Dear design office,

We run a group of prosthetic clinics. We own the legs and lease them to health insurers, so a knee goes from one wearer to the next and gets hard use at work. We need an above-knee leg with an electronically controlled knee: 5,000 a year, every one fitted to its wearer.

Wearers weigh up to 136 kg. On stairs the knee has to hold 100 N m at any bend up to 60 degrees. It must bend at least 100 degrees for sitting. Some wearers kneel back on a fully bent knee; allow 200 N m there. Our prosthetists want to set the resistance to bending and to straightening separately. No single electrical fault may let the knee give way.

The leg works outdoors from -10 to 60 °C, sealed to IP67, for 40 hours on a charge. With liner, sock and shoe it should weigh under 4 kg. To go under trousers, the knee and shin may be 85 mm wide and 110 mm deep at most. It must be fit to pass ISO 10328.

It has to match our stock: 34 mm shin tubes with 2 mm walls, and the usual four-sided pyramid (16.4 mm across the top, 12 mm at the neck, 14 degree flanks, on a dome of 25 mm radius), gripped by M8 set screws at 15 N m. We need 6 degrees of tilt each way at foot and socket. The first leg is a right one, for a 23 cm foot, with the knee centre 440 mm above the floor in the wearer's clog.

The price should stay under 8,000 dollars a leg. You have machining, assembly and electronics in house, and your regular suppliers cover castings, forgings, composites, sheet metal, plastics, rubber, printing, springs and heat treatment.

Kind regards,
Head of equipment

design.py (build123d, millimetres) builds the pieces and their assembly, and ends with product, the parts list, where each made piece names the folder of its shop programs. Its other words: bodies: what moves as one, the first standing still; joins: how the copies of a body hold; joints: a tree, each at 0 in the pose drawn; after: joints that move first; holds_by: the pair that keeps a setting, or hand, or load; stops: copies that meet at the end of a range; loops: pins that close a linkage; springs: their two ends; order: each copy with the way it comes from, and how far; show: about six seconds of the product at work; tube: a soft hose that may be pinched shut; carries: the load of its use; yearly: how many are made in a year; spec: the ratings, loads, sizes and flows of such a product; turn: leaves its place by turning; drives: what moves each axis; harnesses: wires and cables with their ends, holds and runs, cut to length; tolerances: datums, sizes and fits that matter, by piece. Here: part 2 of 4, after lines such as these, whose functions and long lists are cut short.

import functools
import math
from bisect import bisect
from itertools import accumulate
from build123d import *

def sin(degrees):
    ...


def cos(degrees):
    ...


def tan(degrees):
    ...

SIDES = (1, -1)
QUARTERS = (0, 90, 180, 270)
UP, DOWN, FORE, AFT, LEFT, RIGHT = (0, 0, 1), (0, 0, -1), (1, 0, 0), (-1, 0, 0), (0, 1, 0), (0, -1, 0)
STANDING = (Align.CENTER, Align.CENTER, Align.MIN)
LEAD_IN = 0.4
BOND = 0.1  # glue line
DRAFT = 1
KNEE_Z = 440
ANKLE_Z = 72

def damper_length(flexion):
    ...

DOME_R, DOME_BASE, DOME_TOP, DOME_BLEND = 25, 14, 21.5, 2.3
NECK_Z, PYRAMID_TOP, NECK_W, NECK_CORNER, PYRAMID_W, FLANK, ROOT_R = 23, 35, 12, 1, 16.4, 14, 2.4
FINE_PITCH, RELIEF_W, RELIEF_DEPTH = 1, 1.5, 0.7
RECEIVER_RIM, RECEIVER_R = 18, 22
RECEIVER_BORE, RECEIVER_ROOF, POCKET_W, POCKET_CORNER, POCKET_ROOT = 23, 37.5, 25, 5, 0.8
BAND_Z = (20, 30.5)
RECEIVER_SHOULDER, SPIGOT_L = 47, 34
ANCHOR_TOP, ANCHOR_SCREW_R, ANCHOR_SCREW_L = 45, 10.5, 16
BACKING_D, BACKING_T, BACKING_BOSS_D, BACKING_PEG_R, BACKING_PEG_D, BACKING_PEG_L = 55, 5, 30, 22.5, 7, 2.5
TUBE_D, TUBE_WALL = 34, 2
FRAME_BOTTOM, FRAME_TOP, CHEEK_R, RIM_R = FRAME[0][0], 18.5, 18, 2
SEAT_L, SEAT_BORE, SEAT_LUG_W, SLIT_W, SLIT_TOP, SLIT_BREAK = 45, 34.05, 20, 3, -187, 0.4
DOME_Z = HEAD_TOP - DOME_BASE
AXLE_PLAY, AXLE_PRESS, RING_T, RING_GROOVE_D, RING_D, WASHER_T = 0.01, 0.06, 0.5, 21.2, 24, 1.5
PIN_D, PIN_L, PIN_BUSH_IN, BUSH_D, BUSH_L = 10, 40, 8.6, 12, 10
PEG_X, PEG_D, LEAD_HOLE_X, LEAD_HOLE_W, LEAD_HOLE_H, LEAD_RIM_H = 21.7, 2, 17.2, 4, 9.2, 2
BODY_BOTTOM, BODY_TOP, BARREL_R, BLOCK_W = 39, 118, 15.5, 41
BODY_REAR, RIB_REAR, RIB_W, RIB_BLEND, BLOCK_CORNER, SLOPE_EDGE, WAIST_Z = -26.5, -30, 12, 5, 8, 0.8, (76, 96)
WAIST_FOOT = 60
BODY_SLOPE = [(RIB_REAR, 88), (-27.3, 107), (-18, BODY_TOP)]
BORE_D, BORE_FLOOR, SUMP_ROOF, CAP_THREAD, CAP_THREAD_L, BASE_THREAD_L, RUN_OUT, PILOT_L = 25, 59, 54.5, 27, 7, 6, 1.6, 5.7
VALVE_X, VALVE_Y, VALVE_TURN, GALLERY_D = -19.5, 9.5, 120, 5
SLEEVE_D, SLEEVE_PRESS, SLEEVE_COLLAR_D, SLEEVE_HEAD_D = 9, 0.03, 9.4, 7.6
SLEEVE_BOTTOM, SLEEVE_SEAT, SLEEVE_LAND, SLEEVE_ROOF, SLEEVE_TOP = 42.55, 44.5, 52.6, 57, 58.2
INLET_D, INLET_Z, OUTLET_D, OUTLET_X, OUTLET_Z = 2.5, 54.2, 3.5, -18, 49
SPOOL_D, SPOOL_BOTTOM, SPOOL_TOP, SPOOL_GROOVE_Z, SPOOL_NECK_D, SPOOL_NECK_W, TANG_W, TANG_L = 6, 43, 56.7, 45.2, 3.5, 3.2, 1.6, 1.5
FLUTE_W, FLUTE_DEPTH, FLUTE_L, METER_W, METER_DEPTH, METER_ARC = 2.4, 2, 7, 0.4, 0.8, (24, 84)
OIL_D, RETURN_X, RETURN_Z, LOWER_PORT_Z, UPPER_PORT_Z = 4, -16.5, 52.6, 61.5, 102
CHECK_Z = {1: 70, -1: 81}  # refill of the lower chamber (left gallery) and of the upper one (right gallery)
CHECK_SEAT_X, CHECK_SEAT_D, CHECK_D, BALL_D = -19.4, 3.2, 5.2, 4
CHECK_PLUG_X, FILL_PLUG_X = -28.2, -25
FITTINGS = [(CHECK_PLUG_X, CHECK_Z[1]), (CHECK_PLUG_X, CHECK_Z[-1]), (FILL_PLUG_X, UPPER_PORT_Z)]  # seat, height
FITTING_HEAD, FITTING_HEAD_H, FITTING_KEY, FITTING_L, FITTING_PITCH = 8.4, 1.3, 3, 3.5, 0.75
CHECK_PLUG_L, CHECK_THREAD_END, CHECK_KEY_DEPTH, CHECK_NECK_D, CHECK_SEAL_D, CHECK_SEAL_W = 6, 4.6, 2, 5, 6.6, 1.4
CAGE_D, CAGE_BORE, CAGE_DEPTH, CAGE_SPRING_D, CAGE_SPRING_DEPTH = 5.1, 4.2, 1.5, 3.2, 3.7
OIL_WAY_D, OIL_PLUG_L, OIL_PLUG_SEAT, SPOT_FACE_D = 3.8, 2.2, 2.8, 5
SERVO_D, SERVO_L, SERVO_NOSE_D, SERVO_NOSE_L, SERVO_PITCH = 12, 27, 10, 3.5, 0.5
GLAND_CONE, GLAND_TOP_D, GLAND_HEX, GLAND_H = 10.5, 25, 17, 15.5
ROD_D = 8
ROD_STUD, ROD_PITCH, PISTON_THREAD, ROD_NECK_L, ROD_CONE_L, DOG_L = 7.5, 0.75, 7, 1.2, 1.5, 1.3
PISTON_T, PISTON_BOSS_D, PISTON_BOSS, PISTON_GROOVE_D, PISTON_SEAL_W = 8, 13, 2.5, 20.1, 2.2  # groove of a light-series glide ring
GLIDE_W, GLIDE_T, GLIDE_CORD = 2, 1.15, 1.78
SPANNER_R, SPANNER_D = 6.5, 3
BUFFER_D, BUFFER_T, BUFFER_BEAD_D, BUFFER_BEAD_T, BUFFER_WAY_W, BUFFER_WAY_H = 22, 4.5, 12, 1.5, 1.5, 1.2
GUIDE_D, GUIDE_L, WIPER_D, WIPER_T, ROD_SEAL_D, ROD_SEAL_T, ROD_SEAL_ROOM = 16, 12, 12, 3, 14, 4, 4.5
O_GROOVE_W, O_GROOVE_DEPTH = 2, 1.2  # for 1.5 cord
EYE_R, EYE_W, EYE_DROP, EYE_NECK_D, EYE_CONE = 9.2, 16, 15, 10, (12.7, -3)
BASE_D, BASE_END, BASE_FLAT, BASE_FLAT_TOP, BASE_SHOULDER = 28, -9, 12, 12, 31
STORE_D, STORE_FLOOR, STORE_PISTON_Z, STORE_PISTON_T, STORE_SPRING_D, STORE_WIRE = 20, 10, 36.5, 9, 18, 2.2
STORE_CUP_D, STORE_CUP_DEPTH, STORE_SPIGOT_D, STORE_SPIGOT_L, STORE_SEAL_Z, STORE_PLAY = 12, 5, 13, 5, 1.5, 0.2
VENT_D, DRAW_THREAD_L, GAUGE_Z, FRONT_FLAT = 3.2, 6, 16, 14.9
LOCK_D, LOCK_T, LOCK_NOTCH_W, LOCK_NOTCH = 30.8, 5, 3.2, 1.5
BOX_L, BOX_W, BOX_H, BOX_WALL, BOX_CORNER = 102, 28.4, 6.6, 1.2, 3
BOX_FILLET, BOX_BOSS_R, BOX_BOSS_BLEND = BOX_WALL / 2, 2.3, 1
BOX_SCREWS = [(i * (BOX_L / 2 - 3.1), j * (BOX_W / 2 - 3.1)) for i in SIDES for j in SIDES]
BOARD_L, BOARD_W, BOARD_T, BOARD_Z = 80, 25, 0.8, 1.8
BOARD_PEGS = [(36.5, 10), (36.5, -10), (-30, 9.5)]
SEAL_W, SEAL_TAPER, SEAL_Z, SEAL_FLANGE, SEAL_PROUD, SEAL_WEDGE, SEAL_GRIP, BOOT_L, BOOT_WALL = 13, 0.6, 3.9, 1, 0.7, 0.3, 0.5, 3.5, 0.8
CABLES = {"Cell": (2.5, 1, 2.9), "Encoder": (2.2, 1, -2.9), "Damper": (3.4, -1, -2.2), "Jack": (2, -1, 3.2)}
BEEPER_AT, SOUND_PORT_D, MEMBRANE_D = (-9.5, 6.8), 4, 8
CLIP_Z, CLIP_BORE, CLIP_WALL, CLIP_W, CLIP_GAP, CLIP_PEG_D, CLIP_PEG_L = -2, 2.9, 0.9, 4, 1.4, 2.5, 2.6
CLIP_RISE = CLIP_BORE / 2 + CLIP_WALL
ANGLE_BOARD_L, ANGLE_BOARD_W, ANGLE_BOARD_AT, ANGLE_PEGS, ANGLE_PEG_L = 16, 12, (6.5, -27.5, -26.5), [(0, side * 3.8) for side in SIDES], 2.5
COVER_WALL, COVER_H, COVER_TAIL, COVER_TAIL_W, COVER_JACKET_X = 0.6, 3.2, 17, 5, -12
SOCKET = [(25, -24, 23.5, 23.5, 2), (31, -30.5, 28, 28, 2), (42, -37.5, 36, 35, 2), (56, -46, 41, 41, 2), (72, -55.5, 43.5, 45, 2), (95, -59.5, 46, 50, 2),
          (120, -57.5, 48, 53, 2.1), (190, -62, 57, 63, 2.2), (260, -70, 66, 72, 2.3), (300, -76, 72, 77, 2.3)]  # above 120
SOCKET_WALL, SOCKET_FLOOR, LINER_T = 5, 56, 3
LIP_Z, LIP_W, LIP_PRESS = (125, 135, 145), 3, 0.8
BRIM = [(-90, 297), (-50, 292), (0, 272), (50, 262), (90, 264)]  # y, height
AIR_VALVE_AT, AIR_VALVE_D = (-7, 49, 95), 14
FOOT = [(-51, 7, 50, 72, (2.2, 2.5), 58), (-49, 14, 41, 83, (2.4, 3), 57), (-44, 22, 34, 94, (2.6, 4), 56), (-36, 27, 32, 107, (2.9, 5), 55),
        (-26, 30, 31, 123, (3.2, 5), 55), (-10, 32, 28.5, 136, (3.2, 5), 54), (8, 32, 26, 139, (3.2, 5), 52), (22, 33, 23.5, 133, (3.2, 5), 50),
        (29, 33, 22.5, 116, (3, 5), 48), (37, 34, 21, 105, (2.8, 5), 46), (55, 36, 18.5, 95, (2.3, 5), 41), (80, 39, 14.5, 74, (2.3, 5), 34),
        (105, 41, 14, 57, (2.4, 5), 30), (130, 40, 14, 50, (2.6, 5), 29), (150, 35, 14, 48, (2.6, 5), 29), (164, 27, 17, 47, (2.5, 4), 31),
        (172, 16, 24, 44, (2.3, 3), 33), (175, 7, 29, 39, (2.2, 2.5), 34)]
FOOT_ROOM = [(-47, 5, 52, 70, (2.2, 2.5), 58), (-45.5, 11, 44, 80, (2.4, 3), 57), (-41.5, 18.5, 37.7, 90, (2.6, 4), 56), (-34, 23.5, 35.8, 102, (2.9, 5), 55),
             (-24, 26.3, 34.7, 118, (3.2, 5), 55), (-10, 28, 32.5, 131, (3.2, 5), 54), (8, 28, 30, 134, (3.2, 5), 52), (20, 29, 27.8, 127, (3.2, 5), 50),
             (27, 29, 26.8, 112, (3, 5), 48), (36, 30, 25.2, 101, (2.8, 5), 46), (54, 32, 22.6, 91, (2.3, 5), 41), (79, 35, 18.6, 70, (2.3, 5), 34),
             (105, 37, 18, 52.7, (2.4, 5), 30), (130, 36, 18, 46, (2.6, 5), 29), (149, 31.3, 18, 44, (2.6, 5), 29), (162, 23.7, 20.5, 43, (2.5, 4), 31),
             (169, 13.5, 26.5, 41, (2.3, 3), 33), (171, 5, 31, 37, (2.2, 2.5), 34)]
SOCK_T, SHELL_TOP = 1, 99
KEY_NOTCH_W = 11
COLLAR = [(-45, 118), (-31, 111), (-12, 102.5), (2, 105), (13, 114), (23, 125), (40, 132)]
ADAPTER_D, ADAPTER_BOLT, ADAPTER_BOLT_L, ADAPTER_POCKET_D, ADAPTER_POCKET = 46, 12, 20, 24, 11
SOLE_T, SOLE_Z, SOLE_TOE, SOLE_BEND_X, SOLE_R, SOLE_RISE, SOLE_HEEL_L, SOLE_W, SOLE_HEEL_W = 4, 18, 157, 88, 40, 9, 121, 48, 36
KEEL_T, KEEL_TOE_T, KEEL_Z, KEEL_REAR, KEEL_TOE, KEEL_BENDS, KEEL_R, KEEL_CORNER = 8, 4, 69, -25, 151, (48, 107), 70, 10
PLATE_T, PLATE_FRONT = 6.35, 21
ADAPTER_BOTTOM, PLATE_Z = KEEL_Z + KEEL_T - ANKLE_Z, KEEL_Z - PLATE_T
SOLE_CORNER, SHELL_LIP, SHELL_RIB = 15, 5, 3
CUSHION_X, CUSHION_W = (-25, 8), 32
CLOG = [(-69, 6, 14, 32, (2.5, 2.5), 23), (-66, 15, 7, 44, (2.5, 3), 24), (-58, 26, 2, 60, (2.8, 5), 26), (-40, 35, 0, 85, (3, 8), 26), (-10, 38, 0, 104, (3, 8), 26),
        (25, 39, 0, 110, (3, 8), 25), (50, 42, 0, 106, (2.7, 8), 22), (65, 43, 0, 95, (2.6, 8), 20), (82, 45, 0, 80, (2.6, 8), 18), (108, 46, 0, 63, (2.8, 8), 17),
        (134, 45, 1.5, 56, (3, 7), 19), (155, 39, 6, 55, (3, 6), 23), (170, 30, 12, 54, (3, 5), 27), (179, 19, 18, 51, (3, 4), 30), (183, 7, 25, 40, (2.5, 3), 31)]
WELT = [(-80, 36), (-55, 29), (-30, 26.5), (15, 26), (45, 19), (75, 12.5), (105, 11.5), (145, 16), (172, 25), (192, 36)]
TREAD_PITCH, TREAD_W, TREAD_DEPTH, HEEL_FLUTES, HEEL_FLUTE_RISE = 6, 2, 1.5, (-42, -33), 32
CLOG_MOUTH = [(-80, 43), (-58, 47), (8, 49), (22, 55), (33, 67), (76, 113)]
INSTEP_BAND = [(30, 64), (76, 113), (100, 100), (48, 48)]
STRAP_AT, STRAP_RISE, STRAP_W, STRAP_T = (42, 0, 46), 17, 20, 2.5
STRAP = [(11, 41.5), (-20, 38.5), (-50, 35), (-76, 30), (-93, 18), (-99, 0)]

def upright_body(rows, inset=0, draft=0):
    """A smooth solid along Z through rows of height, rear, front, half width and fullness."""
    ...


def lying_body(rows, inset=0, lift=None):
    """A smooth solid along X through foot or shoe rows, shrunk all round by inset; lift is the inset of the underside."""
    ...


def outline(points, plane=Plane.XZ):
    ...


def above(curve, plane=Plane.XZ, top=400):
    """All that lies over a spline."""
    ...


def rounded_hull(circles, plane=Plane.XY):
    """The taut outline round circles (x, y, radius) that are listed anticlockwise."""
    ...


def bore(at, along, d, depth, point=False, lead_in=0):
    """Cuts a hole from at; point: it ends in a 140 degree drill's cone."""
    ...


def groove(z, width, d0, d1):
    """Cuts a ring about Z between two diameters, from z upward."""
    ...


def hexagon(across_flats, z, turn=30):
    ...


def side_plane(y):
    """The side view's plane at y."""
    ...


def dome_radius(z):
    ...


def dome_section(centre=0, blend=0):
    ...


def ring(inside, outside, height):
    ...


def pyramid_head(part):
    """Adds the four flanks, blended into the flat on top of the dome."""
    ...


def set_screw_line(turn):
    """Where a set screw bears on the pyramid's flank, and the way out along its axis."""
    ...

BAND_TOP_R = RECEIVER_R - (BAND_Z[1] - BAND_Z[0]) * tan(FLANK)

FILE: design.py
def receiver_section(upper):
    """A receiver's spherical seat and screw band, closed by the outline of its upper part."""
    seat_top = (RECEIVER_BORE / 2, dome_radius(RECEIVER_BORE / 2))
    with BuildSketch(Plane.XZ) as sketch:
        with BuildLine():
            wall = Polyline((dome_radius(RECEIVER_RIM), RECEIVER_RIM), (RECEIVER_R - 3.5, RECEIVER_RIM), (RECEIVER_R, BAND_Z[0]), (BAND_TOP_R, BAND_Z[1]), *upper, seat_top)
            RadiusArc(wall @ 1, wall @ 0, DOME_R)
        make_face()
    return sketch.sketch


def pocket_outline():
    with BuildSketch(Plane.XY.offset(RECEIVER_RIM)) as sketch:
        RectangleRounded(POCKET_W, POCKET_W, POCKET_CORNER)
    return sketch.sketch


def pyramid_pocket():
    """Cuts the pyramid's room and the set screws' holes. Its flat walls leave each screw 7 mm of thread at full tilt."""
    with BuildPart(mode=Mode.PRIVATE) as pocket:
        extrude(pocket_outline(), RECEIVER_ROOF - RECEIVER_RIM)
        fillet(pocket.edges().group_by(Axis.Z)[-1], POCKET_ROOT)
    add(pocket.part, mode=Mode.SUBTRACT)
    for tip, way in map(set_screw_line, QUARTERS):
        bore(tip, way, 8, 20)


def tube_receiver_blank():
    spigot, top = TUBE_D / 2 - TUBE_WALL - BOND / 2, RECEIVER_SHOULDER + SPIGOT_L
    with BuildPart() as blank:
        revolve(receiver_section([(18.5, 38), (TUBE_D / 2, 42), (TUBE_D / 2, RECEIVER_SHOULDER), (spigot, RECEIVER_SHOULDER), (spigot, top - 0.8), (spigot - 0.8, top),
                                  (RECEIVER_BORE / 2, top)]), Axis.Z)
    return blank.part


def make_tube_receiver():
    with BuildPart() as receiver:
        add(tube_receiver_blank())
        pyramid_pocket()
    return receiver.part


ANCHOR_SCREWS = [(ANCHOR_SCREW_R * cos(turn + 45), ANCHOR_SCREW_R * sin(turn + 45)) for turn in QUARTERS]


def socket_anchor_blank():
    with BuildPart() as blank:
        revolve(receiver_section([(BAND_TOP_R, ANCHOR_TOP - LEAD_IN), (BAND_TOP_R - LEAD_IN, ANCHOR_TOP), (0, ANCHOR_TOP), (0, RECEIVER_ROOF), (RECEIVER_BORE / 2, RECEIVER_ROOF)]), Axis.Z)
    return blank.part


def make_socket_anchor():
    with BuildPart() as anchor:
        add(socket_anchor_blank())
        pyramid_pocket()
        for x, y in ANCHOR_SCREWS:
            bore((x, y, ANCHOR_TOP), DOWN, 6, ANCHOR_TOP - RECEIVER_ROOF)
    return anchor.part


TUBE_L = KNEE_Z + FRAME_BOTTOM + SEAT_L - ANKLE_Z - RECEIVER_SHOULDER


def make_tube():
    with BuildPart() as tube:
        Cylinder(TUBE_D / 2, TUBE_L, align=STANDING)
        chamfer(tube.edges().filter_by(GeomType.CIRCLE), LEAD_IN)
        bore((0, 0, 0), UP, TUBE_D - 2 * TUBE_WALL, TUBE_L)
    return tube.part


# ---- Damper
def body_outline(z=BODY_BOTTOM):
    """The extruded section: barrel in front, valve block with its rib behind."""
    blend = math.sqrt(RIB_BLEND ** 2 - (RIB_BLEND - BODY_REAR + RIB_REAR) ** 2)
    half = [(BARREL_R * cos(60), BARREL_R * sin(60)), (-4.5, BLOCK_W / 2), (BODY_REAR + BLOCK_CORNER, BLOCK_W / 2), (BODY_REAR, BLOCK_W / 2 - BLOCK_CORNER),
            (BODY_REAR, RIB_W / 2 + blend), (RIB_REAR, RIB_W / 2), (RIB_REAR, 0)]
    with BuildSketch(Plane.XY.offset(z)) as sketch:
        with BuildLine():
            flat = Line((FRONT_FLAT, 0), (FRONT_FLAT, math.sqrt(BARREL_R ** 2 - FRONT_FLAT ** 2)))  # clears the board housing at full flexion
            RadiusArc(flat @ 1, half[0], -BARREL_R)
            Polyline(*half[:3])
            RadiusArc(half[2], half[3], -BLOCK_CORNER)
            Line(half[3], half[4])
            RadiusArc(half[4], half[5], RIB_BLEND)
            Line(half[5], half[6])
            mirror(about=Plane.XZ)
        make_face()
    return sketch.sketch


def body_half_width(z):
    return BARREL_R + (BLOCK_W / 2 - BARREL_R) * min(max((z - WAIST_Z[0]) / (WAIST_Z[1] - WAIST_Z[0]), 0), 1)


# Oil ways that a pressed plug closes: mouth, direction, length
CROSS_X, CROSS_END = CHECK_SEAT_X - OIL_D / 2, BALL_D / 2  # a check valve's outlet ends beside its seat
LOWER_PORT = (BODY_REAR, VALVE_Y - 0.5, LOWER_PORT_Z)
DRILLINGS = [((OUTLET_X, BLOCK_W / 2, OUTLET_Z), RIGHT, BLOCK_W / 2 + VALVE_Y),  # both throttles to the return
             ((RIB_REAR, 0, RETURN_Z), FORE, 19),  # return to the accumulator
             ((RETURN_X, 0, BODY_BOTTOM), UP, CHECK_Z[-1] - BODY_BOTTOM - 0.8),  # return up to the check valves
             (LOWER_PORT, FORE, 23),  # lower chamber to the flexion gallery
             ((VALVE_X, -BLOCK_W / 2, UPPER_PORT_Z), LEFT, BLOCK_W / 2),  # upper chamber to the extension gallery; its plug shows on the right flank
             *[((CROSS_X, side * body_half_width(z + OIL_D / 2), z), (0, -side, 0), body_half_width(z + OIL_D / 2) - CROSS_END) for side, z in CHECK_Z.items()]]
FITTING_RUN_OUT, NOSE_CORE_D, NOSE_TAP_L, SLEEVE_ROOM = 1.2, SERVO_NOSE_D - SERVO_PITCH, SERVO_NOSE_L + 1, SLEEVE_TOP - 0.3 - BODY_BOTTOM
BODY_ENDS, FLOOR_T = [(BODY_TOP, DOWN, BORE_FLOOR, CAP_THREAD_L), (BODY_BOTTOM, UP, SUMP_ROOF, BASE_THREAD_L)], BORE_FLOOR - SUMP_ROOF
GALLERY_TOP = {1: CHECK_Z[1] + 1.5, -1: UPPER_PORT_Z + 1.5}


def fitting_end(z):
    """The fill port opens into the cylinder, the check valves into the return."""
    return 1 - BORE_D / 2 if z == UPPER_PORT_Z else RETURN_X + 0.5


def fitting_tap(z):
    return FITTING_RUN_OUT + (FITTING_L if z == UPPER_PORT_Z else CHECK_THREAD_END)


def fitting_chamber(seat, z):
    return max(CHECK_SEAT_X - seat, fitting_tap(z) + 2 * FITTING_PITCH)


def valve_block():
    """The extruded length, sloped at the top; the slope's edge is chamfered round both corners."""
    with BuildPart() as block:
        extrude(body_outline(), BODY_TOP - BODY_BOTTOM, dir=UP)
        extrude(outline([*BODY_SLOPE, (RIB_REAR, BODY_TOP)]), BLOCK_W, both=True, mode=Mode.SUBTRACT)
        chamfer(block.edges().filter_by(GeomType.ELLIPSE).sort_by(Axis.Z)[-2:], SLOPE_EDGE)
    return block.part


def make_cylinder_body():
    with BuildPart() as body:
        add(valve_block())
        for side in SIDES:
            waist = [(side * BARREL_R, WAIST_FOOT), (side * BARREL_R, WAIST_Z[0]), (side * BLOCK_W / 2, WAIST_Z[1]), (side * BLOCK_W / 2, WAIST_FOOT)]
            extrude(outline(waist, Plane.YZ), BLOCK_W, both=True, mode=Mode.SUBTRACT)
        for z, way, end, threaded in BODY_ENDS:
            bore((0, 0, z), way, BORE_D, abs(end - z))
            bore((0, 0, z), way, CAP_THREAD, threaded)
            bore((0, 0, z), way, CAP_THREAD - FINE_PITCH, threaded + RUN_OUT)
            bore((0, 0, z + way[2] * (threaded + RUN_OUT)), way, BORE_D, 1, lead_in=LEAD_IN)
        bore((0, 0, SUMP_ROOF), UP, 6, FLOOR_T)  # for the relief valve
        for side in SIDES:
            mouth = (VALVE_X, side * VALVE_Y, BODY_BOTTOM)
            bore(mouth, UP, SERVO_NOSE_D, NOSE_TAP_L)
            bore(mouth, UP, NOSE_CORE_D, SLEEVE_SEAT - BODY_BOTTOM)
            bore(mouth, UP, SLEEVE_D, SLEEVE_ROOM)
            bore(mouth, UP, SLEEVE_D - 0.2, SLEEVE_ROOM + 0.6, point=True)
            bore(mouth, UP, GALLERY_D, GALLERY_TOP[side] - BODY_BOTTOM, point=True)
        bore(LOWER_PORT, AFT, SPOT_FACE_D, BODY_REAR - RIB_REAR)
        for mouth, way, length in DRILLINGS:
            bore(mouth, way, OIL_D, OIL_PLUG_SEAT)
            bore(mouth, way, OIL_WAY_D, length, point=True)
        for seat, z in FITTINGS:
            bore((seat, 0, z), AFT, FITTING_HEAD + 0.4, 6)
            bore((seat, 0, z), FORE, 6, fitting_tap(z))
            bore((seat, 0, z), FORE, CHECK_D, fitting_chamber(seat, z))
            bore((seat, 0, z), FORE, CHECK_SEAT_D, fitting_end(z) - seat, point=True)
        for z in CHECK_Z.values():
            bore((CHECK_PLUG_X, 0, z), FORE, CHECK_SEAL_D, CHECK_SEAL_W, lead_in=LEAD_IN / 2)
    return body.part


OIL_PLUG_D = OIL_D + 0.04


def make_oil_plug():
    # Pressed in with retaining compound, and the hole's mouth staked over it; the stake isn't drawn
    return round_bar(OIL_PLUG_D, OIL_PLUG_L)


PILOT_R, PILOT_GROOVE = BORE_D / 2 - 0.03, RUN_OUT + 0.9  # the groove from the thread's end
PILOT_END, BASE_TOP = CAP_THREAD_L + PILOT_L, BODY_BOTTOM + BASE_THREAD_L + PILOT_L


def plug_end(shoulder, way, threaded):
    """The threaded, piloted end that gland and base share, from the shoulder to the axis."""
    seal, end = threaded + PILOT_GROOVE, threaded + PILOT_L
    steps = [(CAP_THREAD / 2 - RELIEF_DEPTH, 0), (CAP_THREAD / 2 - RELIEF_DEPTH, RELIEF_W), (CAP_THREAD / 2, RELIEF_W), (CAP_THREAD / 2, threaded - 1.3), (PILOT_R, threaded - 0.3),
             (PILOT_R, seal), (BORE_D / 2 - O_GROOVE_DEPTH, seal), (BORE_D / 2 - O_GROOVE_DEPTH, seal + O_GROOVE_W),
             (PILOT_R, seal + O_GROOVE_W), (PILOT_R, end - LEAD_IN), (PILOT_R - LEAD_IN, end), (0, end)]
    return [(r, shoulder + way * z) for r, z in steps]


def make_gland():
    """The rod seal goes into an open bore, and the guide bush is pressed in behind it."""
    with BuildPart() as gland:
        revolve(outline([(0, GLAND_CONE), (GLAND_TOP_D / 2 - 0.6, GLAND_CONE), (GLAND_TOP_D / 2, GLAND_CONE - 0.6), (BARREL_R, 1), (BARREL_R, 0), *plug_end(0, -1, CAP_THREAD_L)]), Axis.Z)
        extrude(hexagon(GLAND_HEX, GLAND_CONE), GLAND_H - GLAND_CONE)
        crown = GLAND_HEX / 2 - 0.3
        revolve(outline([(crown, GLAND_H), (crown + 2, GLAND_H), (crown + 2, GLAND_H - 2 * tan(30))]), Axis.Z, mode=Mode.SUBTRACT)
        bore((0, 0, -PILOT_END), UP, ROD_D + 0.2, PILOT_END + GLAND_H)
        bore((0, 0, -PILOT_END), UP, GUIDE_D, GUIDE_L, lead_in=LEAD_IN)
        bore((0, 0, GLAND_H), DOWN, WIPER_D, WIPER_T, lead_in=LEAD_IN)
        bore((0, 0, -PILOT_END + GUIDE_L), UP, ROD_SEAL_D, ROD_SEAL_ROOM, lead_in=LEAD_IN)
    return gland.part


def make_damper_base():
    """Accumulator housing and lower eye; its wall carries the strain gauges."""
    with BuildPart() as base:
        revolve(outline([(0, BASE_END), (BASE_D / 2 - 3, BASE_END), (BASE_D / 2, BASE_END + 3), (BASE_D / 2, BASE_SHOULDER),
                         *plug_end(BASE_SHOULDER, 1, BODY_BOTTOM + BASE_THREAD_L - BASE_SHOULDER)]), Axis.Z)
        bore((0, 0, BASE_TOP), DOWN, STORE_D, BASE_TOP - STORE_FLOOR, lead_in=LEAD_IN)
        for side in SIDES:
            with Locations((0, side * (BASE_FLAT + 2), BASE_END)):
                Box(BASE_D, 4, BASE_FLAT_TOP - BASE_END, align=STANDING, mode=Mode.SUBTRACT)
            bore((0, side * BASE_FLAT, 0), (0, -side, 0), BUSH_D, BASE_FLAT, lead_in=LEAD_IN)
        bore((0, 0, BASE_END), UP, VENT_D, STORE_FLOOR - BASE_END)  # vent and drain, and the way for the filling screw
        bore((-BASE_D / 2, 0, CLIP_Z), FORE, CLIP_PEG_D, CLIP_PEG_L + 0.4, point=True)
    return base.part


def make_lock_ring():
    """Jams the base where its eye lies across the knee; the base's seal allows half a turn either way."""
    with BuildPart() as lock:
        Cylinder(LOCK_D / 2, LOCK_T, align=STANDING)
        chamfer(lock.edges().filter_by(GeomType.CIRCLE), 0.3)
        bore((0, 0, 0), UP, CAP_THREAD, LOCK_T)
        with PolarLocations(LOCK_D / 2, 4):
            Box(LOCK_T, LOCK_NOTCH_W, 2 * LOCK_NOTCH, mode=Mode.SUBTRACT)
    return lock.part


ROD_R = ROD_D / 2 - 0.015
ROD_END = round(BODY_TOP - PILOT_END - BUFFER_T + PISTON_BOSS - damper_length(0), 2)  # the buffer meets the gland as the knee comes straight
ROD_TIPS, ROD_THREADS = {1: ROD_STUD - EYE_DROP, -1: ROD_END - ROD_STUD}, {1: ROD_D, -1: PISTON_THREAD}
ROD_TAP_L, ROD_CORE = ROD_STUD - 1.2, 0.8  # the core hole is so much under the thread


def rod_end(way):
    """One end of the rod, from its dog point to the running face."""
    dog, crest, neck = ROD_THREADS[way] / 2 - 0.5, min(ROD_THREADS[way] / 2, ROD_R), ROD_STUD + ROD_NECK_L
    return [(r, ROD_TIPS[way] - way * z) for r, z in ((dog, 0), (dog, DOG_L), (crest, DOG_L + 0.5), (crest, neck), (ROD_R, neck + ROD_CONE_L))]


def make_piston_rod():
    """Each dog point bottoms in its hole and takes the thrust. The piston's end goes through wiper and seal first:
    its thread is smaller than their lips, and a polished cone opens them."""
    with BuildPart() as rod:
        revolve(outline([point for way, tip in ROD_TIPS.items() for point in [(0, tip), *rod_end(way)][::way]]), Axis.Z)
    return rod.part


def rod_socket(z, way, d):
    bore((0, 0, z), way, d, ROD_TAP_L)
    bore((0, 0, z), way, d - ROD_CORE, ROD_STUD)


SPANNER_HOLES = [(0, side * SPANNER_R, 0) for side in SIDES]


def make_piston():
    """A pin spanner turns it while the eye is held by its cheeks, which tightens both ends of the rod."""
    with BuildPart() as piston:
        Cylinder(BORE_D / 2 - 0.05, PISTON_T, align=STANDING)
        chamfer(piston.edges().filter_by(GeomType.CIRCLE), LEAD_IN)
        Cylinder(PISTON_BOSS_D / 2, PISTON_T + PISTON_BOSS, align=STANDING)
        chamfer(piston.edges().sort_by(Axis.Z)[-1], LEAD_IN)
        groove((PISTON_T - PISTON_SEAL_W) / 2, PISTON_SEAL_W, PISTON_GROOVE_D, BORE_D)
        groove(PISTON_T, BUFFER_BEAD_T, BUFFER_BEAD_D, BORE_D)
        rod_socket(PISTON_T + PISTON_BOSS, DOWN, PISTON_THREAD)
        for mouth in SPANNER_HOLES:
            bore(mouth, UP, SPANNER_D, SPANNER_D, point=True)
    return piston.part


def make_extension_buffer():
    """Polyurethane, 95 Shore A. It stops the straight knee inside the damper, so that the toe load's moment passes the strain gauge.
    Oil ways in its face keep it from sticking to the gland."""
    with BuildPart() as buffer:
        Cone(BUFFER_D / 2, BUFFER_D / 2 - BUFFER_T * tan(DRAFT), BUFFER_T, align=STANDING)
        bore((0, 0, 0), UP, BUFFER_BEAD_D, BUFFER_T, lead_in=LEAD_IN)
        bore((0, 0, BUFFER_BEAD_T), UP, PISTON_BOSS_D + 0.2, BUFFER_T)
        with Locations((0, 0, BUFFER_T)), PolarLocations(BUFFER_D / 2, 3):
            Box(BUFFER_D / 2, BUFFER_WAY_W, 2 * BUFFER_WAY_H, mode=Mode.SUBTRACT)
    return buffer.part


def eye_outline():
    with BuildSketch(Plane.XZ) as sketch:
        Circle(EYE_R)
        Rectangle(2 * EYE_R, EYE_DROP + 1, align=(Align.CENTER, Align.MAX))
    return sketch.sketch


def eye_blank():
    with BuildPart() as blank:
        revolve(outline([(0, -EYE_DROP), (EYE_NECK_D / 2, -EYE_DROP), EYE_CONE, (EYE_CONE[0], EYE_R + 0.5), (0, EYE_R + 0.5)]), Axis.Z)
    return blank.part


def make_rod_eye():
    with BuildPart() as eye:
        add(eye_blank())
        extrude(eye_outline(), EYE_W / 2, both=True, mode=Mode.INTERSECT)
        for side in SIDES:
            bore((0, side * EYE_W / 2, 0), (0, -side, 0), PIN_D + 0.02, EYE_W / 2, lead_in=LEAD_IN)
        rod_socket(-EYE_DROP, UP, ROD_D)
        bore((-EYE_R, 0, 0), FORE, 4, EYE_R)
    return eye.part


def make_accumulator_piston():
    """Its cup passes over the relief valve, so it can rise to the sump's roof: 2.1 mL of reserve on a straight knee."""
    with BuildPart() as piston:
        Cylinder((STORE_D - STORE_PLAY) / 2, STORE_PISTON_T, align=STANDING)
        chamfer(piston.edges().filter_by(GeomType.CIRCLE), LEAD_IN)
        with Locations((0, 0, -STORE_SPIGOT_L)):  # guides the spring
            Cylinder(STORE_SPIGOT_D / 2, STORE_SPIGOT_L, align=STANDING)
        chamfer(piston.edges().sort_by(Axis.Z)[0], LEAD_IN)
        groove(STORE_SEAL_Z, O_GROOVE_W, STORE_D - 2 * O_GROOVE_DEPTH, STORE_D)
        bore((0, 0, STORE_PISTON_T), DOWN, STORE_CUP_D, STORE_CUP_DEPTH)
        bore((0, 0, -STORE_SPIGOT_L), UP, 3, DRAW_THREAD_L)  # an M3 screw holds the piston down while the damper is filled
        bore((0, 0, -STORE_SPIGOT_L), UP, 2.5, DRAW_THREAD_L + 0.8, point=True)
    return piston.part

def make_check_plug():
    """Its hollow nose guides the ball, stops it after 1.9 mm of lift behind the side outlet's middle, and seats the spring."""
    head, neck, cage = FITTING_HEAD / 2, CHECK_NECK_D / 2, CAGE_D / 2
    with BuildPart() as plug:
        revolve(outline([(0, -CHECK_PLUG_L), (cage, -CHECK_PLUG_L), (cage, -CHECK_THREAD_END), (3, 3 - cage - CHECK_THREAD_END), (3, -CHECK_SEAL_W), (neck, -CHECK_SEAL_W), (neck, 0),
                         (head, 0), (head, FITTING_HEAD_H - LEAD_IN), (head - LEAD_IN, FITTING_HEAD_H), (0, FITTING_HEAD_H)]), Axis.Z)
        bore((0, 0, -CHECK_PLUG_L), UP, CAGE_BORE, CAGE_DEPTH)
        bore((0, 0, -CHECK_PLUG_L), UP, CAGE_SPRING_D, CAGE_SPRING_DEPTH)
        extrude(hexagon(FITTING_KEY, FITTING_HEAD_H, 0), -CHECK_KEY_DEPTH, mode=Mode.SUBTRACT)
    return plug.part


STORE_SPRING_L = STORE_PISTON_Z - STORE_FLOOR
BALL_X = CHECK_SEAT_X - math.sqrt(BALL_D ** 2 - CHECK_SEAT_D ** 2) / 2
CHECK_SPRING_D, CHECK_WIRE = 3, 0.2
CHECK_SPRING_X = CHECK_PLUG_X + CHECK_PLUG_L - CAGE_SPRING_DEPTH
CHECK_SPRING_L = round(BALL_X - math.sqrt(BALL_D ** 2 - (CHECK_SPRING_D - 2 * CHECK_WIRE) ** 2) / 2 - CHECK_SPRING_X, 2)


def make_accumulator_spring():
    return ring(STORE_SPRING_D - 2 * STORE_WIRE, STORE_SPRING_D, STORE_SPRING_L)


def make_check_spring():
    return ring(CHECK_SPRING_D - 2 * CHECK_WIRE, CHECK_SPRING_D, CHECK_SPRING_L)


SPOOL_PLAY, TANG_PLAY, SPOOL_GROOVE_W, SPOOL_GROOVE_D = 0.02, 0.07, 1.4, 4.4


def make_valve_sleeve():
    """A closed thimble: oil comes in by two opposed ports, so it pushes the spool neither sideways nor down, and leaves toward +X.
    It is chilled and pressed into the warmed body; the fit is its seal."""
    r, head = (SLEEVE_D + SLEEVE_PRESS) / 2, SLEEVE_HEAD_D / 2
    with BuildPart() as sleeve:
        revolve(outline([(0, SLEEVE_BOTTOM), (SLEEVE_COLLAR_D / 2, SLEEVE_BOTTOM), (SLEEVE_COLLAR_D / 2, SLEEVE_SEAT), (r, SLEEVE_SEAT), (r, SLEEVE_LAND - 0.3), (r - 0.2, SLEEVE_LAND),
                         (head, SLEEVE_LAND), (head, SLEEVE_TOP - 0.6), (head - 0.6, SLEEVE_TOP), (0, SLEEVE_TOP)]), Axis.Z)
        bore((0, 0, SLEEVE_BOTTOM), UP, SPOOL_D, SLEEVE_ROOF - SLEEVE_BOTTOM, lead_in=0.3)
        bore((-r, 0, INLET_Z), FORE, INLET_D, 2 * r)
        bore((0, 0, OUTLET_Z), FORE, OUTLET_D, SLEEVE_D)
    return sleeve.part


def meter_floor(turn):
    """The floor of a metering groove, which rises evenly from the flute's edge until it runs out."""
    start, end = METER_ARC
    return Edge.make_three_point_arc(*[Vector(SPOOL_D / 2 - METER_DEPTH * (1 - share), 0).rotate(Axis.Z, turn - start - share * (end - start)) for share in (0, 0.5, 1)])


FLUTE_X = SPOOL_D / 2 - FLUTE_DEPTH + FLUTE_W / 2


def make_valve_spool():
    """Rotary throttle. Two flutes pass the oil for the swing; from 48 degrees only their tapering grooves do, for stance, and at 109 it is shut."""
    with BuildPart() as spool:
        with Locations((0, 0, SPOOL_BOTTOM)):
            Cylinder((SPOOL_D - SPOOL_PLAY) / 2, SPOOL_TOP - SPOOL_BOTTOM, align=STANDING)
        chamfer(spool.edges().filter_by(GeomType.CIRCLE), 0.3)
        groove(SPOOL_GROOVE_Z, SPOOL_GROOVE_W, SPOOL_GROOVE_D, SPOOL_D)
        groove(OUTLET_Z - SPOOL_NECK_W / 2, SPOOL_NECK_W, SPOOL_NECK_D, SPOOL_D)
        with BuildSketch(Plane.XY.offset(SPOOL_TOP)), PolarLocations(FLUTE_X + FLUTE_W / 2, 2):
            SlotCenterToCenter(FLUTE_W, FLUTE_W)
        extrude(amount=-FLUTE_L, mode=Mode.SUBTRACT)
        for turn in (0, 180):
            with BuildSketch(Plane.XY.offset(INLET_Z)):
                with BuildLine():
                    add(floor := meter_floor(turn))
                    Polyline(floor @ 1, floor @ 1 * 2, floor @ 0 * 2, floor @ 0)
                make_face()
            extrude(amount=METER_W / 2, both=True, mode=Mode.SUBTRACT)
        with Locations((0, 0, SPOOL_BOTTOM)):
            Box(TANG_W, SPOOL_D, 2 * TANG_L, mode=Mode.SUBTRACT)
    return spool.part


# ---- Electronics
def box_outline(z, inset=0):
    with BuildSketch(Plane.XY.offset(z)) as sketch:
        RectangleRounded(BOX_L - 2 * inset, BOX_W - 2 * inset, BOX_CORNER - inset)
    return sketch.sketch


def seal_outline(x, wider=0, top=BOX_H):
    half = SEAL_W / 2 + wider
    return outline([(SEAL_TAPER - half, BOX_WALL), (half - SEAL_TAPER, BOX_WALL), (half, top), (-half, top)], Plane.YZ.offset(x))


def make_board_housing():
    lean = BOX_H * tan(DRAFT)
    with BuildPart() as housing:
        loft([box_outline(0, lean), box_outline(BOX_H)])
        fillet(housing.edges().group_by(Axis.Z)[0], BOX_FILLET + BOX_WALL)
        with BuildPart(mode=Mode.SUBTRACT) as room:
            with BuildSketch(Plane.XY.offset(BOX_H)) as mouth:
                RectangleRounded(BOX_L - 2 * BOX_WALL, BOX_W - 2 * BOX_WALL, BOX_CORNER - BOX_WALL)
                with Locations(*BOX_SCREWS):
                    Circle(BOX_BOSS_R, mode=Mode.SUBTRACT)
                fillet(mouth.vertices(), BOX_BOSS_BLEND)
            extrude(amount=BOX_WALL - BOX_H, taper=DRAFT)
            fillet(room.edges().group_by(Axis.Z)[0], BOX_FILLET)
        with Locations(*[(x, y, BOX_WALL) for x, y in BOARD_PEGS]):
            Cone(2, 1.9, BOARD_Z - BOX_WALL, align=STANDING)
            Cone(1.05, 1, BOARD_Z + BOARD_T - BOX_WALL - 0.1, align=STANDING)
        for x, y in BOX_SCREWS:
            with Locations((x, y, 0.8)):
                Cone(0.8, 0.9, BOX_H - 0.8, align=STANDING, mode=Mode.SUBTRACT)
        extrude(seal_outline(BOX_L / 2 - 3), 4, dir=FORE, mode=Mode.SUBTRACT)
        extrude(seal_outline(3 - BOX_L / 2), 4, dir=AFT, mode=Mode.SUBTRACT)
    return housing.part


def make_housing_lid():
    drop = BOX_H - BOARD_Z - BOARD_T
    with BuildPart() as lid:
        loft([box_outline(0), box_outline(BOX_WALL, 0.1)])
        with Locations(*[(x, y, -drop) for x, y in BOARD_PEGS]):
            Cone(1.4, 1.5, drop, align=STANDING)
        for x, y in BOX_SCREWS:
            bore((x, y, 0), UP, 2.5, BOX_WALL)
        bore((*BEEPER_AT, 0), UP, SOUND_PORT_D, BOX_WALL)
    return lid.part


SEAL_T = BOX_WALL + BOND


def make_cable_seal(end=1):
    """Grommet for two cables: its bores stretch over their jackets, its flanges straddle the wall, and the lid wedges it into the notch."""
    with BuildPart() as seal:
        extrude(seal_outline(0, SEAL_WEDGE, BOX_H + SEAL_PROUD), SEAL_T, dir=AFT)
        for x, way in ((0, FORE), (-SEAL_T, AFT)):
            extrude(seal_outline(x, SEAL_FLANGE), SEAL_FLANGE, dir=way)
        with Locations(*[(-SEAL_T, side * (SEAL_W / 2 - SEAL_TAPER + SEAL_FLANGE), BOX_WALL) for side in SIDES]):  # the inner flange clears the floor's fillet
            Box(SEAL_FLANGE, 2 * SEAL_FLANGE, BOX_FILLET, align=(Align.MAX, Align.CENTER, Align.MIN), mode=Mode.SUBTRACT)
        for d, y in [(d - SEAL_GRIP, end * y) for d, at, y in CABLES.values() if at == end]:
            with Locations(Plane((0, y, SEAL_Z), z_dir=FORE)):
                Cone(d / 2 + BOOT_WALL + 0.3, d / 2 + BOOT_WALL, BOOT_L, align=STANDING)
            bore((BOOT_L, y, SEAL_Z), AFT, d, BOOT_L + SEAL_T + SEAL_FLANGE)
    return seal.part


def make_cable_clip():
    with BuildPart() as clip:
        with BuildSketch(Plane.YZ):
            Rectangle(CLIP_BORE + CLIP_WALL, CLIP_RISE, align=(Align.CENTER, Align.MIN))
            with Locations((0, CLIP_RISE)):
                Circle(CLIP_RISE)
                Circle(CLIP_BORE / 2, mode=Mode.SUBTRACT)
                Rectangle(CLIP_GAP, CLIP_RISE, align=(Align.CENTER, Align.MIN), mode=Mode.SUBTRACT)
        extrude(amount=CLIP_W / 2, both=True)
        r = (CLIP_PEG_D - BOND) / 2
        revolve(outline([(0, 0), (r, 0), (r, LEAD_IN - CLIP_PEG_L), (r - LEAD_IN, -CLIP_PEG_L), (0, -CLIP_PEG_L)]), Axis.Z)
    return clip.part


def make_main_board():
    with BuildPart() as board:
        Box(BOARD_L, BOARD_W, BOARD_T, align=STANDING)
        for x, y in BOARD_PEGS:
            bore((x, y, 0), UP, 2.2, BOARD_T)
    return board.part


ANGLE_HOLE_D = PEG_D + 0.3


def make_angle_board():
    with BuildPart() as board:
        Box(ANGLE_BOARD_L, ANGLE_BOARD_W, BOARD_T, align=STANDING)
        for x, y in ANGLE_PEGS:
            bore((x, y, 0), UP, ANGLE_HOLE_D, BOARD_T)
    return board.part


def encoder_insert():
    """The encoder's board, parts, cores and cable as they lie in the cover's mould."""
    # The melt closes round each part and core; they are drawn as two blocks
    half, edge = ANGLE_BOARD_W / 3, ANGLE_BOARD_L / 2
    fan = [(-3, half), (-edge, half), (COVER_JACKET_X, 1.2)]
    with BuildPart() as insert:
        with Locations((0, 0, COVER_WALL)):
            add(make_angle_board())
        with BuildSketch(Plane.XY.offset(COVER_WALL)):
            Polygon(*fan, *[(x, -y) for x, y in fan[::-1]], align=None)
            with Locations((edge - 2.5, 0)):
                Rectangle(4, 2 * half)
        extrude(amount=COVER_H - 2 * COVER_WALL)
        with Locations(Plane((COVER_JACKET_X, 0, COVER_H / 2), z_dir=AFT)):
            Cylinder(CABLES["Encoder"][0] / 2, COVER_TAIL + COVER_JACKET_X, align=STANDING)
    return insert.part


def encoder_cover_blank():
    long, wide = ANGLE_BOARD_L / 2 + COVER_WALL, ANGLE_BOARD_W / 2 + COVER_WALL
    half = [(long, wide), (-long, wide), (COVER_JACKET_X - 1, COVER_TAIL_W / 2), (-COVER_TAIL, COVER_TAIL_W / 2)]
    with BuildPart() as blank:
        with BuildSketch() as plan:
            Polygon(*half, *[(x, -y) for x, y in half[::-1]], align=None)
            fillet(plan.vertices(), COVER_WALL + 0.2)
        extrude(amount=COVER_H)
        fillet(blank.edges().group_by(Axis.Z)[-1], COVER_WALL)
        for x, y in ANGLE_PEGS:  # left by the pins that hold the board in the mould; the frame's pegs are glued into them
            bore((x, y, 0), UP, ANGLE_HOLE_D, COVER_H)
    return blank.part


def make_encoder_cover():
    """Moulded at low pressure over the encoder; it fuses with the cable's jacket."""
    with BuildPart() as cover:
        add(encoder_cover_blank())
        add(encoder_insert(), mode=Mode.SUBTRACT)
    return cover.part


# ---- Socket
def socket_room(inset, floor):
    """The limb's room: the socket less its wall, rounded into the floor."""
    rows = [(floor, -36, 33.5, 33.5, 2), (floor + 4, -44.5, 37.5, 38, 2), (floor + 11, -52.5, 41, 42, 2), (floor + 21, -57.5, 44, 46, 2), *SOCKET[5:]]
    return upright_body(rows, inset)


BACKING_Z = SOCKET_FLOOR - BACKING_T
BACKING_PEGS = [(BACKING_PEG_R * cos(turn), BACKING_PEG_R * sin(turn), BACKING_Z) for turn in QUARTERS]


def make_backing_plate():
    """Bedded in epoxy in the socket's floor and screwed down on the anchor, metal to metal: the plastic between the two is only squeezed."""
    boss, rim, foot = BACKING_BOSS_D / 2, BACKING_D / 2, DOME_Z + ANCHOR_TOP
    with BuildPart() as plate:
        revolve(outline([(0, foot), (boss - LEAD_IN, foot), (boss, foot + LEAD_IN), (boss, BACKING_Z), (rim - LEAD_IN, BACKING_Z), (rim, BACKING_Z + LEAD_IN),
                         (rim, SOCKET_FLOOR - LEAD_IN), (rim - LEAD_IN, SOCKET_FLOOR), (0, SOCKET_FLOOR)]), Axis.Z)
        fillet(plate.edges().filter_by(GeomType.CIRCLE).sort_by_distance((0, boss, BACKING_Z))[0], 1)
        for x, y in ANCHOR_SCREWS:
            bore((x, y, SOCKET_FLOOR), DOWN, 6.6, SOCKET_FLOOR - foot, lead_in=3.42)
        for mouth in BACKING_PEGS:
            bore(mouth, UP, BACKING_PEG_D, BACKING_PEG_L, point=True)
    return plate.part


def make_socket():
    mouth = SOCKET[0][0]
    with BuildPart() as socket:
        add(upright_body(SOCKET))
        extrude(above(BRIM, Plane.YZ), 100, both=True, mode=Mode.SUBTRACT)
        add(socket_room(SOCKET_WALL, SOCKET_FLOOR), mode=Mode.SUBTRACT)
        revolve(outline([(0, DOME_Z + BAND_Z[0]), (RECEIVER_R + BOND, DOME_Z + BAND_Z[0]), (BAND_TOP_R + BOND, DOME_Z + BAND_Z[1]), (BAND_TOP_R + BOND, DOME_Z + ANCHOR_TOP),
                         (0, DOME_Z + ANCHOR_TOP)]), Axis.Z, mode=Mode.SUBTRACT)
        for tip, way in map(set_screw_line, QUARTERS):
            bore(tip + Vector(0, 0, DOME_Z), way, 9, mouth + 10)
        bore((0, 0, BACKING_Z), UP, BACKING_D + 4 * BOND, BACKING_T)
        bore((0, 0, BACKING_Z), DOWN, BACKING_BOSS_D + 4 * BOND, BACKING_T, lead_in=0.6)
        with Locations(*BACKING_PEGS):  # key the plate against the leg's twist
            Cylinder(BACKING_PEG_D / 2 - 2 * BOND, BACKING_PEG_L - 2 * BOND, align=STANDING)
        bore(AIR_VALVE_AT, RIGHT, AIR_VALVE_D + 2 * BOND, 10)
        bore(AIR_VALVE_AT, LEFT, AIR_VALVE_D + 7, 10)
    return socket.part


def make_liner():
    """Three lips press on the socket's wall above the valve, and shut the room that it empties."""
    with BuildPart() as liner:
        add(socket_room(SOCKET_WALL + 0.05, SOCKET_FLOOR))
        with BuildPart():
            with Locations(*[(0, 0, z) for z in LIP_Z]):
                Box(200, 200, LIP_W)
            add(socket_room(SOCKET_WALL - LIP_PRESS, SOCKET_FLOOR), mode=Mode.INTERSECT)
        extrude(above([(y, z - 4) for y, z in BRIM], Plane.YZ), 100, both=True, mode=Mode.SUBTRACT)
        add(socket_room(SOCKET_WALL + LINER_T, SOCKET_FLOOR + LINER_T + 1), mode=Mode.SUBTRACT)
    return liner.part


def make_air_valve():
    r = AIR_VALVE_D / 2
    with BuildPart() as valve:
        revolve(outline([(0, -2.5), (r, -2.5), (r, 0), (r + 3, 0), (r + 3, 3), (r + 1, 5), (3, 5), (3, 6.5), (0, 6.5)]), Axis.Z)
    return valve.part


# ---- Foot
ADAPTER_BOLTS = [(i * ADAPTER_BOLT, j * ADAPTER_BOLT) for i in SIDES for j in SIDES]
ADAPTER_TAP_L, ADAPTER_DRILL_L = 7.2, 8.7


def adapter_body():
    with BuildPart() as body:
        with Locations((0, 0, ADAPTER_BOTTOM)):
            Cylinder(ADAPTER_D / 2, DOME_BASE - ADAPTER_BOTTOM, align=STANDING)
        chamfer(body.edges().filter_by(GeomType.CIRCLE), 0.8)
        revolve(dome_section(), Axis.Z)
        bore((0, 0, ADAPTER_BOTTOM), UP, ADAPTER_POCKET_D, ADAPTER_POCKET)
    return body.part


def make_foot_adapter():
    """Four-bolt plate, dome and pyramid in one piece."""
    with BuildPart() as adapter:
        add(adapter_body())
        pyramid_head(adapter)
        for x, y in ADAPTER_BOLTS:
            bore((x, y, ADAPTER_BOTTOM), UP, 6, ADAPTER_TAP_L)
            bore((x, y, ADAPTER_BOTTOM), UP, 5, ADAPTER_DRILL_L, point=True)
    return adapter.part


def plate_outline():
    with BuildSketch() as sketch, Locations(((KEEL_REAR + PLATE_FRONT) / 2, 0)):
        RectangleRounded(PLATE_FRONT - KEEL_REAR, ADAPTER_D - 4, KEEL_CORNER)
    return sketch.sketch


def make_clamp_plate():
    """Takes the screws' heads, so that no countersink cuts the laminate."""
    with BuildPart() as plate:
        extrude(plate_outline(), PLATE_T)
        for x, y in ADAPTER_BOLTS:
            bore((x, y, 0), UP, 6.6, PLATE_T, lead_in=3.42)
    return plate.part


def leaf_outline(start, heading, thickness, runs):
    """A leaf spring from the side, by its middle line: straight lengths, and bends as (radius, angle)."""
    at, edges = Vector(*start), []
    across = lambda: Vector(-sin(heading), cos(heading))
    with BuildSketch(Plane.XZ) as sketch:
        with BuildLine():
            Line(at - across() * thickness / 2, at + across() * thickness / 2)
            for run in runs:
                if isinstance(run, tuple):
                    radius, angle = run
                    way = math.copysign(1, angle)
                    centre = at + across() * radius * way
                    for side in SIDES:
                        CenterArc(centre, radius + side * thickness / 2, heading - 90 * way, angle)
                    heading += angle
                    at = centre - across() * radius * way
                else:
                    for side in SIDES:
                        PolarLine(at + across() * side * thickness / 2, run, heading)
                    at += Vector(cos(heading), sin(heading)) * run
            Line(at - across() * thickness / 2, at + across() * thickness / 2)
        make_face()
    return sketch.sketch


def leaf_corners(leaf, thickness):
    """The four edges through the thickness at a leaf's two ends."""
    through = leaf.edges().filter_by(lambda e: abs(e.length - thickness) < 0.01).sort_by(Axis.X)
    return through[:2] + through[-2:]


def make_forefoot_spring():
    """Upper leaf of the bought laminate spring set, tapered to the toe, where it comes bonded to the heel leaf."""
    run = lambda shift, top, toe: [(KEEL_REAR, top), (KEEL_BENDS[0] + shift, top), (KEEL_BENDS[1] + shift, toe), (KEEL_TOE, toe)]
    with BuildPart() as leaf:
        with BuildSketch(Plane.XZ):
            with BuildLine():
                under, over = run(0, KEEL_Z, SOLE_Z + SOLE_T), run(2, KEEL_Z + KEEL_T, SOLE_Z + SOLE_T + KEEL_TOE_T)
                for points in (under, over):
                    FilletPolyline(*points, radius=KEEL_R)
                for end in (0, -1):
                    Line(under[end], over[end])
            make_face()
        extrude(amount=SOLE_W / 2, both=True)
        fillet(leaf.edges().filter_by(Axis.Z), KEEL_CORNER)
        for x, y in ADAPTER_BOLTS:
            bore((x, y, KEEL_Z), UP, 6.6, KEEL_T)
    return leaf.part


SOLE_HEEL = Plane((SOLE_BEND_X - (SOLE_R + SOLE_T) * sin(SOLE_RISE), 0, SOLE_Z + (SOLE_R + SOLE_T) * (1 - cos(SOLE_RISE))),
                  (cos(SOLE_RISE), 0, -sin(SOLE_RISE)), (sin(SOLE_RISE), 0, cos(SOLE_RISE)))  # underside of the heel arm, from the bend


def make_heel_spring():
    """Lower leaf of the bought laminate spring set."""
    with BuildPart() as leaf:
        extrude(leaf_outline((SOLE_TOE, SOLE_Z + SOLE_T / 2), 180, SOLE_T, [SOLE_TOE - SOLE_BEND_X, (SOLE_R + SOLE_T / 2, -SOLE_RISE), SOLE_HEEL_L]), SOLE_W / 2, both=True)
        for side in SIDES:
            taper = outline([(-SOLE_HEEL_L / 2, side * SOLE_W / 2), (-SOLE_HEEL_L, side * SOLE_HEEL_W / 2), (-SOLE_HEEL_L, side * SOLE_W / 2)], SOLE_HEEL)
            extrude(taper, 2 * SOLE_T, both=True, mode=Mode.SUBTRACT)
        fillet(leaf_corners(leaf, SOLE_T), SOLE_CORNER)
        for x, y in ADAPTER_BOLTS:  # the driver's way to the adapter screws
            bore((x, y, SOLE_Z), UP, 7.5, KEEL_Z - SOLE_Z)
    return leaf.part


def make_heel_cushion():
    """Microcellular polyurethane, 500 kg/m3; it stands over the heel and carries nine tenths of the heel strike."""
    top = SOLE_HEEL.offset(SOLE_T).origin
    floor = lambda x: (x, top.Z + (top.X - x) * tan(SOLE_RISE))
    rear, front = CUSHION_X
    with BuildPart() as cushion:
        with BuildSketch(Plane.XZ) as side:
            Polygon(floor(rear), floor(front + 14), (front, PLATE_Z), (rear, PLATE_Z), align=None)
            fillet(side.vertices(), 3)
        extrude(amount=CUSHION_W / 2, both=True)
    return cushion.part


@functools.cache
def shell_skin():
    with BuildPart() as skin:
        add(lying_body(FOOT, SOCK_T))
        with Locations((0, 0, SHELL_TOP)):
            Box(200, 100, 60, align=STANDING, mode=Mode.SUBTRACT)
    return skin.part


@functools.cache
def shell_room():
    """The hollow of the foot shell: the heel spring lies on a bed, with its toe in a pocket and its heel snapped under a lip."""
    heel = lambda run, rise: tuple(SOLE_HEEL.from_local_coords((run - SOLE_HEEL_L, 0, rise)))[::2]
    toe = lambda run, rise: (SOLE_TOE - run, SOLE_Z + rise)
    hook = [(0, 0), (0, SOLE_T), (SHELL_LIP, SOLE_T), (SHELL_LIP, SOLE_T + SHELL_RIB), (-SHELL_RIB, SOLE_T + SHELL_RIB)]
    knuckle = (SOLE_BEND_X - (SOLE_R + SOLE_T) * tan(SOLE_RISE / 2), SOLE_Z)
    with BuildPart() as room:
        add(lying_body(FOOT_ROOM, lift=-1))
        bed = outline([knuckle, *[toe(*p) for p in (*hook, (-SHELL_RIB, 0), (-30, 0), (-30, -10))], *[heel(*p) for p in ((-30, -35), (-30, SOLE_T + SHELL_RIB), *hook[::-1])]])
        extrude(bed, 50, both=True, mode=Mode.SUBTRACT)
        tip, _ = set_screw_line(0)
        under = lambda r: (r, ANKLE_Z + tip.Z - (r - tip.X) * tan(FLANK) - KEY_NOTCH_W / 2)
        for turn in QUARTERS:  # a notch in the rim for the key of each alignment screw
            sections = [outline([(-KEY_NOTCH_W / 2, z), (KEY_NOTCH_W / 2, z), (KEY_NOTCH_W, z + 40), (-KEY_NOTCH_W, z + 40)], Plane.YZ.offset(r)) for r, z in map(under, (20, 75))]
            loft([section.rotate(Axis.Z, turn) for section in sections])
    return room.part


def make_foot_shell():
    with BuildPart() as shell:
        add(shell_skin())
        add(shell_room(), mode=Mode.SUBTRACT)
    return shell.part


def make_sock():
    with BuildPart() as sock:
        add(lying_body(FOOT))
        extrude(above(COLLAR), 60, both=True, mode=Mode.SUBTRACT)
        add(lying_body(FOOT, SOCK_T), mode=Mode.SUBTRACT)
    return sock.part


def make_clog_sole():
    with BuildPart() as sole:
        add(lying_body(CLOG, -2, lift=0))
        extrude(above(WELT), 60, both=True, mode=Mode.SUBTRACT)
        add(lying_body(FOOT), mode=Mode.SUBTRACT)
        for side in SIDES:  # the arch's scoop
            with BuildSketch(side_plane(side * 38.5)):
                with BuildLine():
                    arch = Spline((2, 15), (18, 21), (45, 13.5), (66, 3))
                    Polyline(arch @ 1, (20, 3), arch @ 0)
                make_face()
            extrude(amount=12, dir=(0, side, 0), mode=Mode.SUBTRACT)
        with Locations((40, 0, 0)), GridLocations(TREAD_PITCH, 0, 29, 1):
            Box(TREAD_W, 100, 2 * TREAD_DEPTH, mode=Mode.SUBTRACT)
        with BuildPart(mode=Mode.SUBTRACT):  # slanting flutes on the heel
            with BuildSketch(Plane.XZ), Locations(*[(x, 15) for x in HEEL_FLUTES]):
                SlotOverall(30, TREAD_W / 2, rotation=HEEL_FLUTE_RISE)
            extrude(amount=60, both=True)
            add(lying_body(CLOG, -1.2, lift=0), mode=Mode.SUBTRACT)
    return sole.part


def make_clog_upper():
    with BuildPart() as upper:
        add(lying_body(CLOG))
        extrude(above(WELT), 60, both=True, mode=Mode.INTERSECT)
        with BuildPart():
            add(lying_body(CLOG, -1.2))
            extrude(outline(INSTEP_BAND), 60, both=True, mode=Mode.INTERSECT)
        extrude(outline([*CLOG_MOUTH, (CLOG_MOUTH[-1][0], 130), (CLOG_MOUTH[0][0], 130)]), 60, both=True, mode=Mode.SUBTRACT)
        add(lying_body(FOOT), mode=Mode.SUBTRACT)
    return upper.part


def strap_outline(inner, outer):
    """The heel strap from above, between two distances from its inner face."""
    line = lambda grow: [(x - grow * (1 - y / STRAP[0][1]) ** 0.5, side * (y + grow * min(y / 30, 1))) for side, run in ((1, STRAP), (-1, STRAP[-2::-1])) for x, y in run]
    with BuildSketch() as sketch:
        with BuildLine():
            a, b = Spline(*line(inner)), Spline(*line(outer))
            Line(a @ 0, b @ 0)
            Line(a @ 1, b @ 1)
        make_face()
    return sketch.sketch


def make_clog_strap():
    with BuildPart() as strap:
        extrude(strap_outline(0, STRAP_T), STRAP_W, both=True)
        extrude(rounded_hull([(0, 0, STRAP_W / 2 - 1), (-110, 0, STRAP_W / 2 + 3)], Plane.XZ), 60, both=True, mode=Mode.INTERSECT)
        with BuildPart():  # the adjusting tab on the outer side
            extrude(strap_outline(1, 2 * STRAP_T), STRAP_W, both=True)
            extrude(rounded_hull([(-31, -4, 6), (-48, -1, 8)], Plane.XZ), 60, dir=RIGHT, mode=Mode.INTERSECT)
        with Locations(*[Plane((0, side * (STRAP[0][1] + 0.5), 0), z_dir=(0, side, 0)) for side in SIDES]):
            Cone(6, 4.5, 3.5, align=STANDING)
    return strap.part


# ---- Bought parts
def cap_screw(d, length, head_d, key):
    with BuildPart() as screw:
        revolve(outline([(0, -length), (d / 2 - 0.5, -length), (d / 2, 0.5 - length), (d / 2, 0), (head_d / 2, 0), (head_d / 2, d - 0.4), (head_d / 2 - 0.4, d), (0, d)]), Axis.Z)
        extrude(hexagon(key, d), -0.55 * d, mode=Mode.SUBTRACT)
    return screw.part


def countersunk_screw(d, length, key):
    with BuildPart() as screw:
        revolve(outline([(0, -length), (0.4 * d, -length), (d / 2, 0.1 * d - length), (d / 2, -0.62 * d), (1.12 * d, 0), (0, 0)]), Axis.Z)
        extrude(hexagon(key, 0), -0.44 * d, mode=Mode.SUBTRACT)
    return screw.part


def set_screw(d, length):
    with BuildPart() as screw:
        revolve(outline([(0, -length), (d / 2 - 0.55, -length), (d / 2, 0.55 - length), (d / 2, 0), (0, 0)]), Axis.Z)
        extrude(hexagon(d / 2, 0), -0.39 * length, mode=Mode.SUBTRACT)
    return screw.part


def make_lid_screw():
    with BuildPart() as screw:
        revolve(outline([(0, -6.5), (0.2, -6.5), (1.1, -4.7), (1.1, 0), (2.1, 0), (2.1, 1.1), (1.4, 1.8), (0, 1.8)]), Axis.Z)
        with Locations(Location((0, 0, 1.8), 0), Location((0, 0, 1.8), 90)):
            Box(2.2, 0.5, 1.9, mode=Mode.SUBTRACT)
    return screw.part


def round_bar(d, length):
    with BuildPart() as bar:
        Cylinder(d / 2, length, align=STANDING)
        chamfer(bar.edges().filter_by(GeomType.CIRCLE), 0.3)
    return bar.part


def o_ring(inside, cord):
    with BuildPart() as seal:
        Torus((inside + cord) / 2, cord / 2)
    return seal.part


def make_retaining_ring():
    with BuildPart() as clip:
        add(ring(RING_GROOVE_D, RING_D, RING_T))
        with Locations((-RING_GROOVE_D / 2, 0, 0)):
            Box(8, 2, RING_T, align=STANDING, mode=Mode.SUBTRACT)
    return clip.part


def make_check_ball():
    with BuildPart() as ball:
        Sphere(BALL_D / 2)
    return ball.part


def make_rod_seal():
    """A U-cup, its lips toward the oil."""
    rod, wall = ROD_D / 2, ROD_SEAL_D / 2
    with BuildPart() as seal:
        revolve(outline([(rod + 0.05, 0), (wall - 0.05, 0), (wall - 0.05, -ROD_SEAL_T / 2), (wall + 0.25, -ROD_SEAL_T), (wall - 0.85, -ROD_SEAL_T), (wall - 1.3, -ROD_SEAL_T / 2),
                         (rod + 1.3, -ROD_SEAL_T / 2), (rod + 0.85, -ROD_SEAL_T), (rod - 0.25, -ROD_SEAL_T), (rod + 0.05, -ROD_SEAL_T / 2)]), Axis.Z)
    return seal.part


def make_piston_seal():
    # The PTFE ring and the rubber ring that presses it on the bore are drawn as one soft piece
    with BuildPart() as seal:
        with BuildSketch(Plane.XZ):
            with Locations((BORE_D / 2 + 0.2, 0)):
                Rectangle(GLIDE_T, GLIDE_W, align=(Align.MAX, Align.CENTER))
            with Locations((PISTON_GROOVE_D / 2 - 0.15, 0)):
                Circle(GLIDE_CORD / 2, align=(Align.MIN, Align.CENTER))
        revolve(axis=Axis.Z)
    return seal.part
